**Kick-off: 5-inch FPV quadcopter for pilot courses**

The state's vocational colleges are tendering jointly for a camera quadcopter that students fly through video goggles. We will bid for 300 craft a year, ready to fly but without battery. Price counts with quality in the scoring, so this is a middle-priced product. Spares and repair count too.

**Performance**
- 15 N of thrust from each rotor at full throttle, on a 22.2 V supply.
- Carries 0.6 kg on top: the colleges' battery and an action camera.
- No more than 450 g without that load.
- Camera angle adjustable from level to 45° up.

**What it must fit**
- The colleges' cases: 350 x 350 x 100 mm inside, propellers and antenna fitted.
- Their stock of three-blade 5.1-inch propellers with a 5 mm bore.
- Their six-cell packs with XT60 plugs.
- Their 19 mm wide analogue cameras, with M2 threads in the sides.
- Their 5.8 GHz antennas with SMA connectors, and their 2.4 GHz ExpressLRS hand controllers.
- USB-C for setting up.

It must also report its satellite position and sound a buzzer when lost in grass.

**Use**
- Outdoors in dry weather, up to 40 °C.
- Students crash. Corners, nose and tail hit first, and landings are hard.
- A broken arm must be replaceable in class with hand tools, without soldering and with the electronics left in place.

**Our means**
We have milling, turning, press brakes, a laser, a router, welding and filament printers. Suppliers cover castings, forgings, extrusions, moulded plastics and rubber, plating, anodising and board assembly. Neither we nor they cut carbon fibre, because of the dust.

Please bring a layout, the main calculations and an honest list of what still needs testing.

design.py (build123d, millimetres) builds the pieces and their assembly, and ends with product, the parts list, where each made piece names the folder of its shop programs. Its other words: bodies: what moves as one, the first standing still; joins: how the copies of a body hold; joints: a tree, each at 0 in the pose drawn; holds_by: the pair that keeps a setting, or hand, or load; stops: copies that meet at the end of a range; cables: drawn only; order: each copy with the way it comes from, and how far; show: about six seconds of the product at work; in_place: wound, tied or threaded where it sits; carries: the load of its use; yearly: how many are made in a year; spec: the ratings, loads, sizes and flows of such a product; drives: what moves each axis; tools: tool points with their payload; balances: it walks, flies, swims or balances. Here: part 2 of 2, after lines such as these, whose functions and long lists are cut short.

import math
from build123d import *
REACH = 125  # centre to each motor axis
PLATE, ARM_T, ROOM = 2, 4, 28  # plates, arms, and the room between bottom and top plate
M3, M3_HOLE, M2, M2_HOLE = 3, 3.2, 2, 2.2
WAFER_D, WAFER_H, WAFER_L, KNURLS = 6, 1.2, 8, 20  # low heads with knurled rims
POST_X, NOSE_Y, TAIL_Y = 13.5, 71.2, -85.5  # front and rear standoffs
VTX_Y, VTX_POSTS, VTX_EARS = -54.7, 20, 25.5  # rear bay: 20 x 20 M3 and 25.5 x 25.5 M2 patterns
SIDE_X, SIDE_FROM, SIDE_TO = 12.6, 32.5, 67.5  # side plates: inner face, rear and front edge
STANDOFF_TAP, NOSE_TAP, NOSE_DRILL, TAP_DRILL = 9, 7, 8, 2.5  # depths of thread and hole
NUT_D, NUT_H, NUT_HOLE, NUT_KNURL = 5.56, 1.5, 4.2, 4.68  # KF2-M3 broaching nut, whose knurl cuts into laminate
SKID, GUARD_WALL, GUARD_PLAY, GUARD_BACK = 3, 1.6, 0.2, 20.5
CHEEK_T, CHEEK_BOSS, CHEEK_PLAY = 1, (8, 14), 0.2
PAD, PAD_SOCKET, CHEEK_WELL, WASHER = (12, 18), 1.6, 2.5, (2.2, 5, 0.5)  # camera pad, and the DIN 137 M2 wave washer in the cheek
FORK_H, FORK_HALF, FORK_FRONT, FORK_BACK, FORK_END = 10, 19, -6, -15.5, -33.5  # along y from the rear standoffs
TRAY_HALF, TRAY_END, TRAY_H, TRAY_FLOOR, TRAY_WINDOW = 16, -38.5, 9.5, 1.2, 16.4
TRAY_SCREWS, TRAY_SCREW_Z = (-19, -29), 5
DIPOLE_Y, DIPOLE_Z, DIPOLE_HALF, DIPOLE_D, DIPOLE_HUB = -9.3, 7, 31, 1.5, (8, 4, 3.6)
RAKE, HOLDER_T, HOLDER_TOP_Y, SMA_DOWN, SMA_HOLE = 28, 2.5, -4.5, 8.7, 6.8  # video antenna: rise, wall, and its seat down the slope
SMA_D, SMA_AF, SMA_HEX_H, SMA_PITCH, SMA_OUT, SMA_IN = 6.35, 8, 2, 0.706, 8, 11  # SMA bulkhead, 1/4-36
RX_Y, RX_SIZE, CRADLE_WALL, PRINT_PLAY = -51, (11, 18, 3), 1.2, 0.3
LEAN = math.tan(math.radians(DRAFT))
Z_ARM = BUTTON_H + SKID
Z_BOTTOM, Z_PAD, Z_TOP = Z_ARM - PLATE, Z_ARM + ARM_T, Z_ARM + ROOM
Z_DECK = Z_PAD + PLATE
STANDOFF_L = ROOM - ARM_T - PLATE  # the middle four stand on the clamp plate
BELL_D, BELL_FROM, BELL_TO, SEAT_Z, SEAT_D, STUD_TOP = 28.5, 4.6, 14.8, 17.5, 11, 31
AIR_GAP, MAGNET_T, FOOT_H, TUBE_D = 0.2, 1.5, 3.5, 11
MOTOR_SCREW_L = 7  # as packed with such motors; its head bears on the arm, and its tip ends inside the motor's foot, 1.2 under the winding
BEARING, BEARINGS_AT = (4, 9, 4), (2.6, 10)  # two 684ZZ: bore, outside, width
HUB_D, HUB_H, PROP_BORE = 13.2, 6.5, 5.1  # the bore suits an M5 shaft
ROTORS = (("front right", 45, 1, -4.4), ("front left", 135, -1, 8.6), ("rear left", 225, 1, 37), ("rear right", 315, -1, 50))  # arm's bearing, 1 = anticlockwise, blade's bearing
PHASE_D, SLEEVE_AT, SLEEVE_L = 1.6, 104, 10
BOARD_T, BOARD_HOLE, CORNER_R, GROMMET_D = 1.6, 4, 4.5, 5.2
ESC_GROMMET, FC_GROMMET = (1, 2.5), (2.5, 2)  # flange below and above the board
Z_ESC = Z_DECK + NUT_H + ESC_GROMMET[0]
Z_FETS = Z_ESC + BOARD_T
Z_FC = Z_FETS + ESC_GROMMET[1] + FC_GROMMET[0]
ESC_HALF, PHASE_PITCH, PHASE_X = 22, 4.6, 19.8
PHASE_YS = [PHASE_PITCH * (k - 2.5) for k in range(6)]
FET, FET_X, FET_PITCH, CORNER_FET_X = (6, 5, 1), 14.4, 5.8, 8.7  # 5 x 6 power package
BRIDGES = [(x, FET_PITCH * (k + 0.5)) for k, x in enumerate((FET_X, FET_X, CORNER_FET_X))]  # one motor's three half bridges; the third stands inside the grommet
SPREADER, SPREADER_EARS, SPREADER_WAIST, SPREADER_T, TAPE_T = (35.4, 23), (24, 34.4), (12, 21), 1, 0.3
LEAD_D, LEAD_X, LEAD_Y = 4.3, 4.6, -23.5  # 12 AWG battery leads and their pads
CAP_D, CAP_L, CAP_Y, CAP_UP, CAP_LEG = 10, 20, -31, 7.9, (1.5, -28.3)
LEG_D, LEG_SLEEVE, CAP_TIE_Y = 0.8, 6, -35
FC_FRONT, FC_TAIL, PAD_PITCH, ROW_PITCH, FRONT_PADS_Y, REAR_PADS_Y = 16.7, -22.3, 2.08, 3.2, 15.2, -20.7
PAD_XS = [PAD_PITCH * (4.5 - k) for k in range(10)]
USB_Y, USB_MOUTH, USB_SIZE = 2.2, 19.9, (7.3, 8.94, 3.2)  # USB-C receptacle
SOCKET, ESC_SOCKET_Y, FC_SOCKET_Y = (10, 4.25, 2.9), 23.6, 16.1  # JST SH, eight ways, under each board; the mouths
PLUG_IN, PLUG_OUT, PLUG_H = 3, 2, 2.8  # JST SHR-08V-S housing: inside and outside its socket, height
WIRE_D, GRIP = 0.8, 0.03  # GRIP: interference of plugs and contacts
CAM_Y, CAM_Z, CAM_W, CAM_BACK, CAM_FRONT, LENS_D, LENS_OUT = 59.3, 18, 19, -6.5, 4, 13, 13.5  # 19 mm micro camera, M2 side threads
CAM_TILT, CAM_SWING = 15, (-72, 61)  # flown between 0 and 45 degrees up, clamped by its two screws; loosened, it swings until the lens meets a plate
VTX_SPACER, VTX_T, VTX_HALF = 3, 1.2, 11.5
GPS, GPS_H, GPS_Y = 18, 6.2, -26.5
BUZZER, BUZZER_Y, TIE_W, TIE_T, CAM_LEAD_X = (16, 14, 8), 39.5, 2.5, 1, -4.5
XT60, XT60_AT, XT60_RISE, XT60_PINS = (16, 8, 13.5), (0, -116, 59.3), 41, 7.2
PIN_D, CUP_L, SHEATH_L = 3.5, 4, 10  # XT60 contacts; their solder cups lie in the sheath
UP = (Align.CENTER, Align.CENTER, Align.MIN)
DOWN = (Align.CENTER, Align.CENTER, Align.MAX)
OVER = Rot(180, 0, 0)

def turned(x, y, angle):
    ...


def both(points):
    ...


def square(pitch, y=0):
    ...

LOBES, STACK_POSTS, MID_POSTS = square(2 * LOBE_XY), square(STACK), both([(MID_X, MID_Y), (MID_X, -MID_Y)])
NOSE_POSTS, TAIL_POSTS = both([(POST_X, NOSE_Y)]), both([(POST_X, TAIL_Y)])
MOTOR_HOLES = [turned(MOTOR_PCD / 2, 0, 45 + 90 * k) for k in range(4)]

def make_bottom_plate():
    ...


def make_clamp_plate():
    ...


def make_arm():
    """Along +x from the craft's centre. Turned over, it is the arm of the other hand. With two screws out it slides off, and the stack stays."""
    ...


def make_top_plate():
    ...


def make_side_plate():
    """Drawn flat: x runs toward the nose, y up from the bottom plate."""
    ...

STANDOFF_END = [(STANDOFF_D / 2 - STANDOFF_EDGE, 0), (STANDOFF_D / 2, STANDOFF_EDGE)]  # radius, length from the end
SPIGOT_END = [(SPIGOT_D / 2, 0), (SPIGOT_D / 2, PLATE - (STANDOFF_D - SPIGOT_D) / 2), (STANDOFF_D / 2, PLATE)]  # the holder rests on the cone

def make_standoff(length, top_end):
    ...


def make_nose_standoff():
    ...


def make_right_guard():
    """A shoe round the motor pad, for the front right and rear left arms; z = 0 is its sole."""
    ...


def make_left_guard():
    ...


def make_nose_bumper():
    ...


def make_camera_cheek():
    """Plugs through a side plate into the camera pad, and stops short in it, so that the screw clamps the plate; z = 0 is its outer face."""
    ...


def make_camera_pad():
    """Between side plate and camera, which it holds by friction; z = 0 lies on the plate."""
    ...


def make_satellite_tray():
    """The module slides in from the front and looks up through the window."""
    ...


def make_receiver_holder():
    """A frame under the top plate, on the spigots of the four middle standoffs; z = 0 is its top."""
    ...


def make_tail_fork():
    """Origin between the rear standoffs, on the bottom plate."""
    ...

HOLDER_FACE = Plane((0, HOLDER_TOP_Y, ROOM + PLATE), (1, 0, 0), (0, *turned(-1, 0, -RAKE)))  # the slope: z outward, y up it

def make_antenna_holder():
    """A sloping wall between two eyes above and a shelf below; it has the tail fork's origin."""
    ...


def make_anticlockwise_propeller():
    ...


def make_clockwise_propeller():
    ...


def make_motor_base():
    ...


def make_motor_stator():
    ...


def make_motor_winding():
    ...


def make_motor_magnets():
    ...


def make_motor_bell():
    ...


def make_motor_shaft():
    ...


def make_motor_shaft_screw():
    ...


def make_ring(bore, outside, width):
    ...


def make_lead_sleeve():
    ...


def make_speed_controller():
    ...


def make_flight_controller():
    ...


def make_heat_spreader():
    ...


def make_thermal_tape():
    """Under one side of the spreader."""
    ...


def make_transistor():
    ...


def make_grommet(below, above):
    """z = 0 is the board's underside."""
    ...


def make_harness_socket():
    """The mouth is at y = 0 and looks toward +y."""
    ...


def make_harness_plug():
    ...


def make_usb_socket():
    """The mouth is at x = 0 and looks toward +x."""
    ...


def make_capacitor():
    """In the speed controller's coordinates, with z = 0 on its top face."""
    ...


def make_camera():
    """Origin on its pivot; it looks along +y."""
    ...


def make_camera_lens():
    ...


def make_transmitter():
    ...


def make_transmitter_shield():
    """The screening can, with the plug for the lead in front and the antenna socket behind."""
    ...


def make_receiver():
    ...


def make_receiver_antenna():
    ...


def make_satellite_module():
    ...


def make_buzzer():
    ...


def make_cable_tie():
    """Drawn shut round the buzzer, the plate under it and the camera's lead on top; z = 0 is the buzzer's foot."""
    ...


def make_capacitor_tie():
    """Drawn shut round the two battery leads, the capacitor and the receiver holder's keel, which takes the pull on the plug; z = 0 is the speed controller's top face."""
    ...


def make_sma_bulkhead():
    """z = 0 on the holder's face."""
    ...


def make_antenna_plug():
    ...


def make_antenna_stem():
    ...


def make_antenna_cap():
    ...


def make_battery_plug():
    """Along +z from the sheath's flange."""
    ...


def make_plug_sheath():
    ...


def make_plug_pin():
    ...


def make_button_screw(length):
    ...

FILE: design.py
def make_wafer_screw():
    """The flat heads on the top plate, where the battery lies, and in the nose bumper."""
    with BuildPart() as screw:
        Cylinder(WAFER_D / 2, WAFER_H, align=UP)
        chamfer(screw.edges().group_by(Axis.Z)[-1], 0.2)
        with PolarLocations(WAFER_D / 2, KNURLS, 180 / KNURLS):
            Box(0.25, 0.25, WAFER_H, rotation=(0, 0, 45), align=UP, mode=Mode.SUBTRACT)
        Cylinder(M3 / 2, WAFER_L, align=DOWN)
        with BuildSketch(Plane.XY.offset(WAFER_H)):
            RegularPolygon(1, 6, major_radius=False)
        extrude(amount=-1.3, mode=Mode.SUBTRACT)
    return screw.part


def make_cap_screw(length):
    with BuildPart() as screw:
        Cylinder(1.9, 2, align=UP)
        chamfer(screw.edges().group_by(Axis.Z)[-1], 0.2)
        Cylinder(M2 / 2, length, align=DOWN)
        with BuildSketch(Plane.XY.offset(2)):
            RegularPolygon(0.75, 6, major_radius=False)
        extrude(amount=-1.1, mode=Mode.SUBTRACT)
    return screw.part


def make_nut(thread, flats, height, collar=0):
    with BuildPart() as nut:
        with BuildSketch():
            RegularPolygon(flats / 2, 6, major_radius=False)
        extrude(amount=height)
        with BuildSketch(Plane.XZ):
            Polygon((0, 0), (flats / 2, 0), (flats * 0.6, flats / 15), (flats * 0.6, height - flats / 15), (flats / 2, height), (0, height), align=None)
        revolve(axis=Axis.Z, mode=Mode.INTERSECT)
        if collar:
            with Locations((0, 0, height)):
                Cone(flats * 0.47, flats * 0.4, collar, align=UP)
        Hole(thread / 2)
    return nut.part


def make_insert():
    with BuildPart() as insert:
        Cylinder(1.5, 4, align=DOWN)
        Hole(M2 / 2)
    return insert.part


def make_press_nut():
    with BuildPart() as nut:
        Cylinder(NUT_D / 2, NUT_H, align=UP)
        with BuildSketch():
            Polygon(*(turned((NUT_KNURL if k % 2 else NUT_HOLE) / 2, 0, 10 * k) for k in range(36)), align=None)
        extrude(amount=-NUT_H)
        Hole(M3 / 2)
    return nut.part


# ---- Places
MOTORS = [Rot(0, 0, bearing) * Pos(REACH, 0, Z_PAD) for _, bearing, _, _ in ROTORS]
BELLS = [Pos(place.position) * Rot(0, 0, rotor[3]) for place, rotor in zip(MOTORS, ROTORS)]
TAIL = Pos(0, TAIL_Y, Z_ARM)
SMA = TAIL * HOLDER_FACE.location * Pos(0, -SMA_DOWN, 0)
PLUG = Pos(XT60_AT) * Rot(90 - XT60_RISE, 0, 0)
CAMERA = Pos(0, CAM_Y, CAM_Z) * Rot(CAM_TILT, 0, 0)
CHEEKS = [CAMERA * Plane((side * (SIDE_X + PLATE + CHEEK_T), 0, 0), (0, 1, 0), (-side, 0, 0)).location for side in (1, -1)]
TRAY_PLACES = [TAIL * Pos(side * TRAY_HALF, y, TRAY_SCREW_Z) * Rot(0, side * 90, 0) for y in TRAY_SCREWS for side in (1, -1)]
SOCKETS = [Pos(0, y, z) * Rot(0, 180, 0) for y, z in ((ESC_SOCKET_Y, Z_ESC), (FC_SOCKET_Y, Z_FC))]
Z_VTX = Z_ARM + VTX_SPACER
FETS = both([(x, end * y) for x, y in BRIDGES for end in (1, -1)])

if __name__ == "__main__":
    arm, side_plate, cheek = make_arm(), make_side_plate(), make_camera_cheek()
    standoff, tail_standoff, nose_standoff = make_standoff(STANDOFF_L, SPIGOT_END), make_standoff(ROOM, STANDOFF_END), make_nose_standoff()
    right_guard, left_guard = make_right_guard(), make_left_guard()
    anticlockwise, clockwise = make_anticlockwise_propeller(), make_clockwise_propeller()
    base, stator, winding, magnets, bell = make_motor_base(), make_motor_stator(), make_motor_winding(), make_motor_magnets(), make_motor_bell()
    shaft, shaft_screw, sleeve = make_motor_shaft(), make_motor_shaft_screw(), make_lead_sleeve()
    inner_ring, outer_ring = make_ring(BEARING[0], 5.6, BEARING[2]), make_ring(5.7, BEARING[1], BEARING[2])
    m3x7, m3x8, m3x10, m3x16, m3x25 = (make_button_screw(length) for length in (MOTOR_SCREW_L, 8, 10, 16, 25))
    low_screw = make_wafer_screw()
    m2x8, m2x6, washer, pad = make_cap_screw(8), make_cap_screw(6), make_ring(*WASHER), make_camera_pad()
    nut, lock_nut, prop_nut, press_nut = make_nut(M3, 5.5, 2.4), make_nut(M3, 5.5, 2.4, 1.6), make_nut(5, 8, 4.7, 1.5), make_press_nut()
    spacer, insert, leg_sleeve = make_ring(M3_HOLE, 6, VTX_SPACER), make_insert(), make_ring(LEG_D, LEG_D + 0.6, LEG_SLEEVE)
    esc_grommet, fc_grommet = make_grommet(*ESC_GROMMET), make_grommet(*FC_GROMMET)
    transistor, tape, socket, harness_plug, pin = make_transistor(), make_thermal_tape(), make_harness_socket(), make_harness_plug(), make_plug_pin()
    assembly = Compound(children=[
        Pos(0, 0, Z_BOTTOM) * make_bottom_plate(),  # Bottom plate-1
        *[Rot(0, 0, bearing) * (Pos(0, 0, Z_ARM) if hand > 0 else Pos(0, 0, Z_PAD) * OVER) * arm for _, bearing, hand, _ in ROTORS],  # Arm
        Pos(0, 0, Z_PAD) * make_clamp_plate(),  # Clamp plate-1
        Pos(0, 0, Z_TOP) * make_top_plate(),  # Top plate-1
        *[Plane.YZ.location * Pos(0, Z_ARM, x) * side_plate for x in (SIDE_X, -SIDE_X - PLATE)],  # Side plate
        *[Pos(x, y, Z_DECK) * standoff for x, y in MID_POSTS],  # Standoff
        *[Pos(x, y, Z_ARM) * tail_standoff for x, y in TAIL_POSTS],  # Tail standoff
        *[Pos(x, y, Z_ARM) * nose_standoff for x, y in NOSE_POSTS],  # Nose standoff
        *[place * Pos(0, 0, -ARM_T - SKID) * right_guard for place in MOTORS[0::2]],  # Right guard
        *[place * Pos(0, 0, -ARM_T - SKID) * left_guard for place in MOTORS[1::2]],  # Left guard
        Pos(0, 0, 0) * make_nose_bumper(),  # Nose bumper-1
        *[place * cheek for place in CHEEKS],  # Camera cheek
        *[place * Pos(0, 0, CHEEK_T + PLATE) * pad for place in CHEEKS],  # Camera pad
        TAIL * make_tail_fork(),  # Tail fork-1
        TAIL * make_satellite_tray(),  # Satellite tray-1
        TAIL * make_antenna_holder(),  # Antenna holder-1
        Pos(0, 0, Z_TOP) * make_receiver_holder(),  # Receiver holder-1
        *[place * Pos(0, 0, SEAT_Z) * anticlockwise for place in BELLS[0::2]],  # Anticlockwise propeller
        *[place * Pos(0, 0, SEAT_Z) * clockwise for place in BELLS[1::2]],  # Clockwise propeller
        *[place * base for place in MOTORS],  # Motor base
        *[place * stator for place in MOTORS],  # Motor stator
        *[place * winding for place in MOTORS],  # Motor winding
        *[place * Pos(0, 0, z) * outer_ring for z in BEARINGS_AT for place in MOTORS],  # Motor bearing outer ring
        *[place * Pos(0, 0, z) * inner_ring for z in BEARINGS_AT for place in BELLS],  # Motor bearing inner ring
        *[place * bell for place in BELLS],  # Motor bell
        *[place * magnets for place in BELLS],  # Motor magnets
        *[place * shaft for place in BELLS],  # Motor shaft
        *[place * Pos(0, 0, BEARINGS_AT[0]) * shaft_screw for place in BELLS],  # Motor shaft screw
        *[place * Pos(SLEEVE_AT - REACH, 0, PHASE_D / 2 + 0.4) * sleeve for place in MOTORS],  # Lead sleeve
        *[place * Pos(0, 0, SEAT_Z + HUB_H) * prop_nut for place in BELLS],  # Propeller nut
        Pos(0, 0, Z_ESC) * make_speed_controller(),  # Speed controller-1
        *[Pos(x, y, z) * transistor for z in (Z_FETS, Z_ESC - FET[2]) for x, y in FETS],  # Transistor
        *[Pos(0, 0, Z_FETS + FET[2]) * Rot(0, 0, angle) * tape for angle in (0, 180)],  # Thermal tape
        Pos(0, 0, Z_FETS + FET[2] + TAPE_T) * make_heat_spreader(),  # Heat spreader-1
        Pos(0, 0, Z_FETS) * make_capacitor(),  # Capacitor-1
        Pos(*CAP_LEG, Z_FETS + 0.4) * leg_sleeve,  # Plus sleeve-1
        Pos(-CAP_LEG[0], CAP_LEG[1], Z_FETS + 0.4) * leg_sleeve,  # Minus sleeve-1
        Pos(0, CAP_TIE_Y, Z_FETS) * make_capacitor_tie(),  # Capacitor tie-1
        Pos(0, 0, Z_FC) * make_flight_controller(),  # Flight controller-1
        Pos(USB_MOUTH, USB_Y, Z_FC + BOARD_T) * make_usb_socket(),  # USB socket-1
        *[place * socket for place in SOCKETS],  # Harness socket
        *[place * harness_plug for place in SOCKETS],  # Harness plug
        *[Pos(x, y, Z_ESC) * esc_grommet for x, y in STACK_POSTS],  # Lower grommet
        *[Pos(x, y, Z_FC) * fc_grommet for x, y in STACK_POSTS],  # Upper grommet
        CAMERA * make_camera(),  # Camera-1
        CAMERA * make_camera_lens(),  # Camera lens-1
        Pos(0, VTX_Y, Z_VTX) * make_transmitter(),  # Transmitter-1
        Pos(0, VTX_Y, Z_VTX + VTX_T) * make_transmitter_shield(),  # Transmitter shield-1
        *[Pos(x, y, Z_ARM) * spacer for x, y in square(VTX_POSTS, VTX_Y)],  # Spacer
        Pos(0, RX_Y, Z_TOP - PRINT_PLAY) * make_receiver(),  # Receiver-1
        TAIL * Pos(0, DIPOLE_Y, DIPOLE_Z) * make_receiver_antenna(),  # Receiver antenna-1
        TAIL * Pos(0, GPS_Y, TRAY_FLOOR) * make_satellite_module(),  # Satellite module-1
        Pos(0, BUZZER_Y, Z_ARM) * make_buzzer(),  # Buzzer-1
        Pos(0, BUZZER_Y, Z_ARM) * make_cable_tie(),  # Cable tie-1
        SMA * make_sma_bulkhead(),  # SMA bulkhead-1
        SMA * make_nut(SMA_D, SMA_AF, 2),  # SMA nut-1
        SMA * make_antenna_plug(),  # Antenna plug-1
        SMA * make_antenna_stem(),  # Antenna stem-1
        SMA * make_antenna_cap(),  # Antenna cap-1
        PLUG * make_battery_plug(),  # Battery plug-1
        PLUG * make_plug_sheath(),  # Plug sheath-1
        *[PLUG * Pos(x, 0, -CUP_L) * pin for x in (XT60_PINS / 2, -XT60_PINS / 2)],  # Plug pin
        *[Pos(x, y, Z_DECK) * press_nut for x, y in LOBES + STACK_POSTS],  # Press nut
        *[Pos(x, y, Z_BOTTOM) * OVER * m3x10 for x, y in LOBES],  # Arm screw
        *[Pos(x, y, Z_BOTTOM) * OVER * m3x16 for x, y in MID_POSTS],  # Root screw
        *[Pos(x, y, Z_BOTTOM) * OVER * m3x25 for x, y in STACK_POSTS],  # Stack screw
        *[Pos(x, y, Z_FC + BOARD_T + FC_GROMMET[1]) * lock_nut for x, y in STACK_POSTS],  # Stack nut
        *[place * Pos(x, y, -ARM_T) * OVER * m3x7 for place in MOTORS for x, y in MOTOR_HOLES],  # Motor screw
        *[Pos(x, y, Z_BOTTOM) * OVER * low_screw for x, y in NOSE_POSTS],  # Nose screw
        *[Pos(x, y, Z_BOTTOM) * OVER * m3x10 for x, y in square(VTX_POSTS, VTX_Y)],  # Transmitter screw
        *[Pos(x, y, Z_VTX + VTX_T) * nut for x, y in square(VTX_POSTS, VTX_Y)],  # Transmitter nut
        *[Pos(x, y, Z_BOTTOM) * OVER * m3x8 for x, y in TAIL_POSTS],  # Tail screw
        *[Pos(x, y, Z_TOP + PLATE) * low_screw for x, y in MID_POSTS + NOSE_POSTS + TAIL_POSTS],  # Top screw
        *[place * Pos(0, 0, CHEEK_WELL - WASHER[2]) * washer for place in CHEEKS],  # Wave washer
        *[place * Pos(0, 0, CHEEK_WELL - WASHER[2]) * OVER * m2x8 for place in CHEEKS],  # Camera screw
        *[place * insert for place in TRAY_PLACES],  # Tray insert
        *[place * Pos(0, 0, FORK_HALF - TRAY_HALF - TRAY_SCREW_Z * LEAN) * m2x6 for place in TRAY_PLACES],  # Tray screw
    ])


# ---- Wiring
INSULATION = {"black": "#1c1c1c", "red": "#a01c1c", "white": "#e0e0e0", "yellow": "#d8b820", "green": "#208038", "blue": "#2860c0", "grey": "#707070", "brown": "#a06840"}


def xyz(vector):
    return [round(v, 3) for v in vector]


def cable(d, colour, points, place=Location(), last="frame"):
    """points: a place, or a place and the direction there."""
    spot = lambda p: Vector(*p[:3]).transform(Matrix(place.wrapped.Transformation()))
    way = lambda p: [xyz((spot([a + b for a, b in zip(p[:3], p[3])]) - spot(p)).normalized())] if len(p) > 3 else []
    return {"d": d, "finish": f"{INSULATION[colour]} plastic", "through": [[last if p is points[-1] else "frame", xyz(spot(p)), *way(p)] for p in points]}


PHASE_ENDS = (  # each wire keeps outside the pads before its own, and ends on top of that, where the iron reaches
    [(21.6, 18.5, (-0.3, -1, 0)), (PHASE_X, PHASE_YS[5], (-0.3, -1, 0))],
    [(23.5, 18, (-0.2, -1, 0)), (22.8, 11.5, (-0.2, -1, 0)), (PHASE_X, PHASE_YS[4], (-1, -0.9, 0))],
    [(25.3, 17.5, (-0.2, -1, 0)), (24.4, 8.5, (-0.2, -1, 0)), (PHASE_X, PHASE_YS[3], (-1, -0.6, 0))])


def phase_wire(bearing, hand, k):
    """From the motor along the arm, over the press nut, to its pad."""
    on_arm = lambda r, z: (*turned(r, (1 - k) * PHASE_D, 45), Z_PAD + z, (-1, -1, 0))
    points = [on_arm(REACH - 6.1, 1.8), on_arm(SLEEVE_AT + SLEEVE_L / 2 + 1, 1.2), on_arm(SLEEVE_AT - SLEEVE_L / 2 - 1, 1.2), on_arm(88, 0.9), on_arm(58, 0.9), on_arm(41.5, 5), on_arm(38.5, 5.2)]
    points += [(x, y, Z_FETS + PHASE_D / 2, way) for x, y, way in PHASE_ENDS[k]]
    if hand < 0:
        points = [(p[0], -p[1], p[2], (p[3][0], -p[3][1], 0)) for p in points]
    return cable(PHASE_D, "black", points, Rot(0, 0, bearing - 45 * hand))


def battery_lead(side):
    rise = (0, *turned(-1, 0, -XT60_RISE))
    mouth, cup = ((PLUG * Pos(side * XT60_PINS / 2, 0, -depth)).position for depth in (SHEATH_L, CUP_L))
    z = Z_FETS + LEAD_D / 2
    return cable(LEAD_D, "red" if side > 0 else "black", [
        (side * LEAD_X, LEAD_Y, z, (0, -1, 0)), (side * LEAD_X, -55, z, (0, -1, 0)), (side * 4, -74.5, 25.5, (0, -1, 1)), (side * 3.9, -83, 35, (0, -1, 1.2)), (*mouth, rise), (*cup, rise)])


def ribbon(colours, pads, pad_y, run, last="frame"):
    """Wires side by side from their pads on the flight controller, through the points of run."""
    out = math.copysign(1, run[0][1] - pad_y)
    return [cable(WIRE_D, colour, [(PAD_XS[pad], pad_y, Z_FC + BOARD_T + WIRE_D / 2, (0, out, 0.15)), *((p[0] + 0.9 * ((len(pads) - 1) / 2 - k), *p[1:]) for p in run)], last=last)
            for k, (colour, pad) in enumerate(zip(colours, pads))]


def harness_wire(k, colour):
    """A loop in front of the stack, slack enough to lift the flight controller."""
    x, low, high, bend = k - 3.5, Z_ESC - SOCKET[2] / 2, Z_FC - SOCKET[2] / 2, ESC_SOCKET_Y + PLUG_OUT + 1
    return cable(0.6, colour, [(x, ESC_SOCKET_Y + PLUG_OUT, low, FORE), (x, bend, low, FORE), (x, bend + (high - low) / 2, (low + high) / 2, RISE), (x, bend, high, AFT), (x, FC_SOCKET_Y + PLUG_OUT, high, AFT)])


AFT, FORE, RISE = (0, -1, 0), (0, 1, 0), (0, 0, 1)
Z_TIED, Z_RX = Z_ARM + BUZZER[2] + WIRE_D / 2, Z_TOP - RX_SIZE[2] + 0.3
CAM_LEAD = [  # under the buzzer's tie, then a slack S to the plug
    (-7.3, 25, 22.5, FORE), (-6.2, 32, 17.5), (CAM_LEAD_X, BUZZER_Y - 2, Z_TIED, FORE), (CAM_LEAD_X, BUZZER_Y + 2, Z_TIED, FORE), (CAM_LEAD_X, 44.3, 15.8, RISE), (-4, 41.5, 18.6, AFT),
    (-3, 38.5, 18.6, AFT), (-2.5, 35.7, 21.4, RISE), (-2, 38.5, 24.2, FORE), (-0.5, 45, 21.7), (*(CAMERA * Pos(0, CAM_BACK - 2, 6)).position, (0, *turned(1, 0, CAM_TILT)))]
cables = [
    *(phase_wire(bearing, hand, k) for _, bearing, hand, _ in ROTORS for k in range(3)),
    battery_lead(1), battery_lead(-1),
    *(harness_wire(k, colour) for k, colour in enumerate(("black", "red", "white", "white", "white", "white", "yellow", "green"))),
    *ribbon(("green", "yellow", "red", "black"), (0, 1, 2, 3), FRONT_PADS_Y, [(4.5, 3, 25, AFT), (6, -20, 28.5), (6.8, CAP_TIE_Y, 29.7, AFT), (3.6, RX_Y + RX_SIZE[1] / 2, Z_RX, AFT)]),
    *ribbon(("green", "red", "black"), (4, 5, 6), FRONT_PADS_Y, [(0, 28, 23, FORE), (2.5, 35, 18), (3.5, 35.5, Z_ARM + BUZZER[2], (0, 0, -1))]),
    *ribbon(("yellow", "black", "red"), (7, 8, 9), FRONT_PADS_Y, CAM_LEAD, "camera"),
    *ribbon(("red", "black", "yellow", "blue"), (0, 1, 2, 3), REAR_PADS_Y, [(7.9, -27, 22.3, AFT), (9.2, -31.8, 17.5, (0, -0.1, -1)), (5.5, -35.5, 11.5), (2, VTX_Y + 12, Z_VTX + VTX_T + 1.5, AFT)]),
    *ribbon(("yellow", "white", "black", "red"), (6, 7, 8, 9), REAR_PADS_Y, [(-7.9, -27, 22.3, AFT), (-10.2, -41, 17.8), (-9.5, -58, 15.7, AFT), (-8, -66, 15.2), (-5.5, -74, 12), (-1, -85, 7.6), (0, TAIL_Y + FORK_FRONT, Z_ARM + 2.5, AFT), (0, TAIL_Y + FORK_BACK, Z_ARM + 2.5, AFT)]),
    cable(1.1, "grey", [(0, RX_Y - RX_SIZE[1] / 2, Z_RX, AFT), (0, -69, 27), (-2.5, -77, 18), (-1, -85, 12.3), (0, TAIL_Y + DIPOLE_Y + DIPOLE_HUB[1] / 2, Z_ARM + DIPOLE_Z, AFT)]),
    cable(1.8, "brown", [(3, VTX_Y - 12, Z_VTX + VTX_T + 1.8, AFT), (*(SMA * Pos(0, 0, -SMA_IN)).position, xyz(HOLDER_FACE.z_dir))]),
]


# ---- Product
def copies(name, numbers):
    return [f"{name}-{n}" for n in (range(1, numbers + 1) if isinstance(numbers, int) else numbers)]


def put(names, way=(0, 0, 1), travel=45):
    return {"put": [names] if isinstance(names, str) else names, "from": xyz(way), "travel": travel}


def group(name, first, *steps):
    return {"group": name, "steps": [{"put": [first] if isinstance(first, str) else first}, *steps]}


def thread(male, d, pitch, start, end):
    return {"male": male, "d": d, "pitch": pitch, "from": list(start), "to": list(end)}


def made(folder, material, finish, **more):
    return {"folder": folder, "material": material, "finish": finish, **more}


def bought(name, material, finish, grams, **more):
    return {"bought": name, "material": material, "finish": finish, "grams": grams, **more}


def screw(size):
    return {"bought": size, "finish": "blackened steel"}


def wafer_screw():
    return bought(f"low-head socket screw M3 x {WAFER_L}", "steel", "blackened steel", 0.55, threads=[thread(True, M3, 0.5, (0, 0, 0), (0, 0, -WAFER_L))])


def standoff_of(folder, length, depth):
    return made(folder, "aluminium 6061-T6", "black anodised", threads=[thread(False, M3, 0.5, (0, 0, 0), (0, 0, depth)), thread(False, M3, 0.5, (0, 0, length), (0, 0, length - depth))])


def screwed(screws, nuts, count):
    """One hand holds each screw up while the other runs its standoff or nut on."""
    return [step for n in range(1, count + 1) for step in (put(f"{screws}-{n}", BELOW), put(f"{nuts}-{n}"))]


MOTOR = "brushless outrunner motor 2306.5, 1950 KV, 6S, 40 A, shaft M5, two 684ZZ bearings"
PROPELLER = "three-blade propeller 5.1 x 4.3 inches, balanced, bore 5"
CAM = "FPV micro camera 19 x 19, 5 V 0.12 A, analogue"
VTX = "video transmitter 5.8 GHz 400 mW, 5 V 0.5 A, 20 x 20"
ANTENNA = "capped 5.8 GHz video antenna, SMA"
TIE = "nylon zip strap, 2.5 wide, drawn shut"
XT60_PLUG = "XT60H battery plug 60 A with 12 AWG leads"
LAMINATE, CARBON, ALLOY, SOFT, RIGID = "phenolic laminate", "#2f3032 plastic", "aluminium 7075-T6", "TPU", "PETG"
BELOW, LEFT, RIGHT, OUTWARD = (0, 0, -1), (-1, 0, 0), (1, 0, 0), HOLDER_FACE.z_dir
PROPELLERS = ("Anticlockwise propeller-1", "Clockwise propeller-1", "Anticlockwise propeller-2", "Clockwise propeller-2")
fixed_parts = lambda n: [f"Motor base-{n}", f"Motor stator-{n}", f"Motor winding-{n}", *copies("Motor bearing outer ring", (n, n + 4))]
turning_parts = lambda n: [f"Motor bell-{n}", f"Motor magnets-{n}", f"Motor shaft-{n}", f"Motor shaft screw-{n}", *copies("Motor bearing inner ring", (n, n + 4))]
spin = lambda *turns: {f"{rotor[0]} rotor": 360 * rotor[2] * n for rotor, n in zip(ROTORS, turns)}

product = {
    "name": "5-inch FPV quadcopter",
    "yearly": 300,
    "pieces": {
        "Bottom plate": made("bottom_plate", LAMINATE, CARBON),
        "Clamp plate": made("clamp_plate", LAMINATE, CARBON),
        "Top plate": made("top_plate", LAMINATE, CARBON),
        "Side plate": made("side_plate", LAMINATE, CARBON),
        "Arm": made("arm", ALLOY, "black anodised"),
        "Standoff": standoff_of("standoff", STANDOFF_L, STANDOFF_TAP),
        "Tail standoff": standoff_of("tail_standoff", ROOM, STANDOFF_TAP),
        "Nose standoff": standoff_of("nose_standoff", ROOM, NOSE_TAP),
        "Right guard": made("right_guard", SOFT, "#a4a4a0 plastic"),
        "Left guard": made("left_guard", SOFT, "#a4a4a0 plastic"),
        "Nose bumper": made("nose_bumper", SOFT, "#a4a4a0 plastic"),
        "Camera cheek": made("camera_cheek", RIGID, "black plastic"),
        "Camera pad": made("camera_pad", RIGID, "black plastic"),
        "Tail fork": made("tail_fork", SOFT, "black plastic"),
        "Satellite tray": made("satellite_tray", RIGID, "black plastic"),
        "Antenna holder": made("antenna_holder", SOFT, "black plastic"),
        "Receiver holder": made("receiver_holder", RIGID, "black plastic"),
        "Anticlockwise propeller": bought(PROPELLER + ", anticlockwise", "PC", "#252523 plastic", 3.6),
        "Clockwise propeller": bought(PROPELLER + ", clockwise", "PC", "#252523 plastic", 3.6),
        "Speed controller": made("speed_controller", "FR4", "black plastic"),
        "Flight controller": made("flight_controller", "FR4", "black plastic"),
        "Heat spreader": made("heat_spreader", "aluminium 5052-H32", "black anodised"),
        "Motor base": bought(MOTOR, "aluminium 7075", "black anodised", 3, threads=[thread(False, M3, 0.5, (x, y, 0), (x, y, FOOT_H)) for x, y in MOTOR_HOLES]),
        "Motor stator": bought(MOTOR, "silicon steel", "steel", 7.5),
        "Motor winding": bought(MOTOR, "copper", "copper", 7),
        "Motor bearing outer ring": bought(MOTOR, "bearing steel", "steel", 0.7),
        "Motor bearing inner ring": bought(MOTOR, "bearing steel", "steel", 0.3),
        "Motor bell": bought(MOTOR, "aluminium cap on a steel ring", "black anodised", 6.5),
        "Motor magnets": bought(MOTOR, "neodymium", "nickel", 5),
        "Motor shaft": bought(MOTOR, "titanium", "blackened steel", 1.8, threads=[thread(True, 5, 0.8, (0, 0, SEAT_Z), (0, 0, STUD_TOP))]),
        "Motor shaft screw": bought(MOTOR, "steel", "steel", 0.3),
        "Lead sleeve": bought("heat-shrink sleeve 5 x 10", "polyolefin", "black plastic", 0.1),
        "Transistor": bought("N-channel MOSFET CSD18509Q5B, 40 V 100 A 1.2 mOhm", "epoxy and copper", "black plastic", 0.1),
        "Thermal tape": bought("thermal adhesive tape 0.3 mm", "acrylic", "white plastic", 0.14),
        "Capacitor": bought("low-ESR electrolytic capacitor 1000 uF 35 V, 10 x 20", "aluminium", "black plastic", 2.6),
        "Plus sleeve": bought("heat-shrink sleeve 1.5 x 6, red", "polyolefin", "#a01c1c plastic", 0.01),
        "Minus sleeve": bought("heat-shrink sleeve 1.5 x 6, black", "polyolefin", "black plastic", 0.01),
        "Capacitor tie": bought(TIE, "PA6", "black plastic", 0.2, flexible=True),
        "USB socket": bought("USB-C receptacle, 16 pins", "stainless steel", "steel", 0.5),
        "Harness socket": bought("JST SH socket, 8 ways", "PA6", "white plastic", 0.15),
        "Harness plug": bought("JST SH plug, 8 ways", "PA6", "white plastic", 0.1),
        "Lower grommet": bought("silicone stack grommet M3 x 5.1", "silicone", "black rubber", 0.07),
        "Upper grommet": bought("silicone stack grommet M3 x 6.1", "silicone", "black rubber", 0.08),
        "Camera": bought(CAM, "ABS", "black plastic", 7, threads=[thread(False, M2, 0.4, (side * CAM_W / 2, 0, 0), (side * (CAM_W / 2 - 4.5), 0, 0)) for side in (1, -1)]),
        "Camera lens": bought(CAM, "glass", "#2c2a48 plastic", 0.5),
        "Transmitter": bought(VTX, "FR4", "#2f8a35 plastic", 2.5),
        "Transmitter shield": bought(VTX, "tinplate", "steel", 2.2),
        "Spacer": bought("round spacer M3 x 3, bore 3.2, outside 6, nylon", "PA6", "black plastic", 0.07),
        "Receiver": bought("ExpressLRS 2.4 GHz receiver, 5 V 0.1 A", "FR4", "#3d3830 plastic", 0.8),
        "Receiver antenna": bought("2.4 GHz T antenna", "PVC", "#303234 plastic", 1),
        "Satellite module": bought("GNSS module 18 x 18 with patch antenna, 5 V 0.05 A", "ceramic", "#b9b4b2 plastic", 5),
        "Buzzer": bought("finder buzzer with light, 5 V 0.1 A", "ABS", "black plastic", 2.7),
        "Cable tie": bought(TIE, "PA6", "black plastic", 0.2, flexible=True),
        "SMA bulkhead": bought("SMA bulkhead jack on coaxial lead", "brass", "brass", 2.5, threads=[thread(True, SMA_D, SMA_PITCH, (0, 0, -HOLDER_T), (0, 0, SMA_OUT))]),
        "SMA nut": bought("SMA panel nut 1/4-36", "brass", "brass", 0.4, threads=[thread(False, SMA_D, SMA_PITCH, (0, 0, 0), (0, 0, 2))]),

        "Antenna plug": bought(ANTENNA, "brass", "nickel", 3, threads=[thread(False, SMA_D, SMA_PITCH, (0, 0, 3), (0, 0, SMA_OUT))]),
        "Antenna stem": bought(ANTENNA, "coaxial cable", "#a09a9a plastic", 1.5),
        "Antenna cap": bought(ANTENNA, "PC", "#232323 plastic", 2.5),
        "Battery plug": bought(XT60_PLUG, "PA6", "#c8935c plastic", 1.6),
        "Plug sheath": bought(XT60_PLUG, "PA6", "#77716e plastic", 1),
        "Plug pin": bought(XT60_PLUG, "brass", "brass", 1.2),
        # Screws that go into metal without a lock nut are set with medium thread-locker, which is not listed as a join
        "Press nut": bought("knurled broaching nut KF2-M3", "steel", "zinc steel", 0.3, threads=[thread(False, M3, 0.5, (0, 0, -NUT_H), (0, 0, NUT_H))]),
        "Arm screw": screw("ISO7380 M3x10"),
        "Root screw": screw("ISO7380 M3x16"),
        "Stack screw": screw("ISO7380 M3x25"),
        "Motor screw": bought(f"button-head socket screw M3 x {MOTOR_SCREW_L}", "steel", "blackened steel", 0.55, threads=[thread(True, M3, 0.5, (0, 0, 0), (0, 0, -MOTOR_SCREW_L))]),
        "Transmitter screw": screw("ISO7380 M3x10"),
        "Tail screw": screw("ISO7380 M3x8"),
        "Top screw": wafer_screw(),
        "Nose screw": wafer_screw(),
        "Camera screw": screw("ISO4762 M2x8"),
        "Wave washer": {"bought": "DIN137 M2"},
        "Tray screw": screw("ISO4762 M2x6"),
        "Tray insert": {"bought": "INSERT M2x4"},
        "Stack nut": screw("ISO10511 M3"),
        "Transmitter nut": screw("ISO4032 M3"),
        "Propeller nut": screw("ISO7040 M5"),
    },
    "bodies": {
        "frame": ["Bottom plate-1"],
        **{f"{rotor[0]} rotor": [*turning_parts(n), PROPELLERS[n - 1], f"Propeller nut-{n}"] for n, rotor in enumerate(ROTORS, 1)},
        "camera": ["Camera-1", "Camera lens-1", *copies("Camera screw", 2)],
    },
    "joins": [
        *([name, "Clamp plate-1", "press"] for name in copies("Press nut", 8)),
        *([name, "Satellite tray-1", "press"] for name in copies("Tray insert", 4)),  # melted in
        *([name, "Speed controller-1", "solder"] for name in [*copies("Transistor", 24), "Capacitor-1", "Harness socket-1"]),
        *([name, "Flight controller-1", "solder"] for name in ("USB socket-1", "Harness socket-2")),
        *([f"Harness plug-{n}", f"Harness socket-{n}", "press"] for n in (1, 2)),
        *([name, "Battery plug-1", "press"] for name in ("Plug sheath-1", *copies("Plug pin", 2))),  # the sheath snaps on
        *([f"Thermal tape-{n}", other, "glue"] for n in (1, 2) for other in (*copies("Transistor", range(n, 13, 2)), "Heat spreader-1")),
        ["Cable tie-1", "Buzzer-1", "tie"], ["Cable tie-1", "Bottom plate-1", "tie"], ["Capacitor tie-1", "Capacitor-1", "tie"], ["Capacitor tie-1", "Receiver holder-1", "tie"],
        *([name, post, "press"] for name in ("Tail fork-1", "Antenna holder-1") for post in copies("Tail standoff", 2)),
    ],
    "joints": [
        *({"name": f"{rotor[0]} rotor", "type": "hinge", "on": "frame", "moves": f"{rotor[0]} rotor", "at": xyz(place.position), "axis": [0, 0, 1]} for rotor, place in zip(ROTORS, MOTORS)),
        {"name": "camera tilt", "type": "hinge", "on": "frame", "moves": "camera", "at": [0, CAM_Y, CAM_Z], "axis": [1, 0, 0], "range": [end - CAM_TILT for end in CAM_SWING], "holds_by": ["Camera pad-1", "Camera-1"]},
    ],
    "stops": [{"joint": "camera tilt", "at": end - CAM_TILT, "between": ["Camera-1", plate]} for end, plate in zip(CAM_SWING, ("Bottom plate-1", "Top plate-1"))],
    # Direct drive at 4.9 mN m/A; the motor bears 25 A lasting and 40 A peak. Full throttle is 30,000 rpm and 15 N a rotor; hovering with the payload takes 0.03 N m.
    "drives": [{"joint": f"{rotor[0]} rotor", "by": [f"Motor base-{n}", f"Motor bell-{n}"], "rated": 0.12, "peak": 0.2, "speed": 180000, "brake": False} for n, rotor in enumerate(ROTORS, 1)],
    "tools": [{"on": "Top plate-1", "at": [0, 0, Z_TOP + PLATE], "payload_kg": 0.6}],  # battery and action camera
    "balances": True,
    # Rails. VBAT, 22.2 V (25.2 full), 18 A on average, 63 A with all four motors at their rated torque (25 A each at 63 % duty), 160 A in a burst: battery plug, 12 AWG leads, shunts,
    #   speed controller and its capacitor; by the harness to the flight controller, 0.4 A. Transistors are 40 V parts, converters 36 V parts, and each board has a surge clamp.
    #   5 V, 2 A, from the flight controller's converter: camera 0.12 A, transmitter 0.5 A, buzzer 0.1 A, and through a diode the 4.5 V rail.
    #   4.5 V, 0.4 A, which USB also feeds through a diode of its own: receiver 0.1 A, satellite module 0.05 A, and the flight controller's 3.3 V regulator.
    #   3.3 V, 0.25 A on the flight controller and 0.04 A on the speed controller: processors and sensors. 12 V, 0.1 A on the speed controller: gate drivers.
    # Each motor: its own six 100 A transistors with gate resistors, gate driver and processor, three 20 AWG phase wires, 40 A peak. No brakes or encoders: back-EMF is sensed on the phases.
    #   The hot transistors of all four lose 9 W at the rated torque and 23 W at the peak. The flight controller reads the battery current from the shunts, shows it to the pilot, and cuts the throttle back above 160 A.
    # Harness: ground, VBAT, four throttle signals, battery current, signal ground. Receiver: UART 2, four wires, coaxial lead to the T antenna. Satellite module: UART 6, four wires.
    # Camera: three wires to the overlay chip. Transmitter: four wires, coaxial lead to the SMA bulkhead. Buzzer: three wires, switched low.
    # Service port: USB-C, whose data pair passes a TVS array between socket and processor.
    # Stop: the pilot disarms by radio, which cuts all four throttles, and pulls the plug. There is no fuse; the flight controller watches voltage and current. The craft is sold without its battery.
    "cables": cables,
    "order": [
        {"put": ["Bottom plate-1"]},
        *(put(name) for name in copies("Arm", 4)),
        group("clamp", "Clamp plate-1", put(copies("Press nut", 8))), put("@clamp"),
        put(copies("Arm screw", 4), BELOW), put(copies("Stack screw", 4), BELOW),
        *screwed("Root screw", "Standoff", 4),
        put([*copies("Right guard", 2), *copies("Left guard", 2)], BELOW),
        *(put(fixed_parts(n) + turning_parts(n)) for n in range(1, 5)), put(copies("Lead sleeve", 4)), put(copies("Motor screw", 16), BELOW),
        put("Nose bumper-1", BELOW), *screwed("Nose screw", "Nose standoff", 2), *screwed("Tail screw", "Tail standoff", 2),
        put(copies("Spacer", 4)), put(["Transmitter-1", "Transmitter shield-1"]), *screwed("Transmitter screw", "Transmitter nut", 4),
        put("Buzzer-1"), {"put": ["Cable tie-1"], "in_place": "tied"},
        # Transistors and sockets are reflowed with the boards' other parts
        group("capacitor", "Capacitor-1", put(["Plus sleeve-1", "Minus sleeve-1"], BELOW)),
        group("speed controller", "Speed controller-1", put(copies("Transistor", 12)), put(copies("Transistor", range(13, 25)), BELOW), put("Harness socket-1", BELOW), put(copies("Thermal tape", 2)), put("Heat spreader-1"),
              put("@capacitor"), put(copies("Lower grommet", 4)), put("Harness plug-1", FORE)),
        put("@speed controller"),  # the phase wires are now soldered to its top pads, which stand out beside the stack
        group("flight controller", "Flight controller-1", put("USB socket-1"), put("Harness socket-2", BELOW), put(copies("Upper grommet", 4)), put("Harness plug-2", FORE)),
        put("@flight controller"), put(copies("Stack nut", 4)),
        group("camera", ["Camera-1", "Camera lens-1"],
              *(put(f"{name}-{n}", way) for n, way in ((1, RIGHT), (2, LEFT)) for name in ("Camera pad", "Side plate", "Camera cheek", "Wave washer", "Camera screw"))), put("@camera"),
        group("tail", "Satellite tray-1", put(copies("Tray insert", (1, 3)), RIGHT), put(copies("Tray insert", (2, 4)), LEFT), put("Satellite module-1", FORE), put("Tail fork-1", FORE),
              put(copies("Tray screw", (1, 3)), RIGHT), put(copies("Tray screw", (2, 4)), LEFT), put("Receiver antenna-1")),
        put("@tail"),
        group("antenna holder", "Antenna holder-1", put("SMA bulkhead-1", -OUTWARD), put("SMA nut-1", OUTWARD)), put("@antenna holder"),
        put(["Battery plug-1", "Plug sheath-1", *copies("Plug pin", 2)]),  # its leads are soldered on with the capacitor, and bent into place here
        put("Receiver holder-1"), {"put": ["Capacitor tie-1"], "in_place": "tied"}, put("Receiver-1"),
        put("Top plate-1"), put(copies("Top screw", 8)),
        put(["Antenna plug-1", "Antenna stem-1", "Antenna cap-1"], OUTWARD),
        put(list(PROPELLERS)), put(copies("Propeller nut", 4)),
    ],
    "show": [
        {"move": {"camera tilt": 20}, "seconds": 1},  # the pilot sets the camera
        {"move": spin(1, 1, 1, 1), "seconds": 1, "steady": True},  # armed, at idle
        {"move": spin(5, 5, 5, 5), "seconds": 1.5, "steady": True},  # climb
        {"move": spin(7, 7, 9, 9), "seconds": 1, "steady": True},  # the rear pair runs faster: pitch forward
        {"move": spin(11, 9, 13, 11), "seconds": 1, "steady": True},  # one diagonal runs faster: yaw
        {"move": {**spin(12, 10, 14, 12), "camera tilt": -10}, "seconds": 1},  # landed
    ],
    "carries": [{"on": ["Top plate-1"], "newtons": 36}],  # 0.6 kg at full throttle, 6 g
    "spec": {"grams": 365, "volts": 22.2, "loads": [{"on": f"Motor base-{n}", "newtons": 15, "way": [0, 0, 1]} for n in (1, 3)]},  # full thrust of a front and a rear rotor; the other two mirror them
}
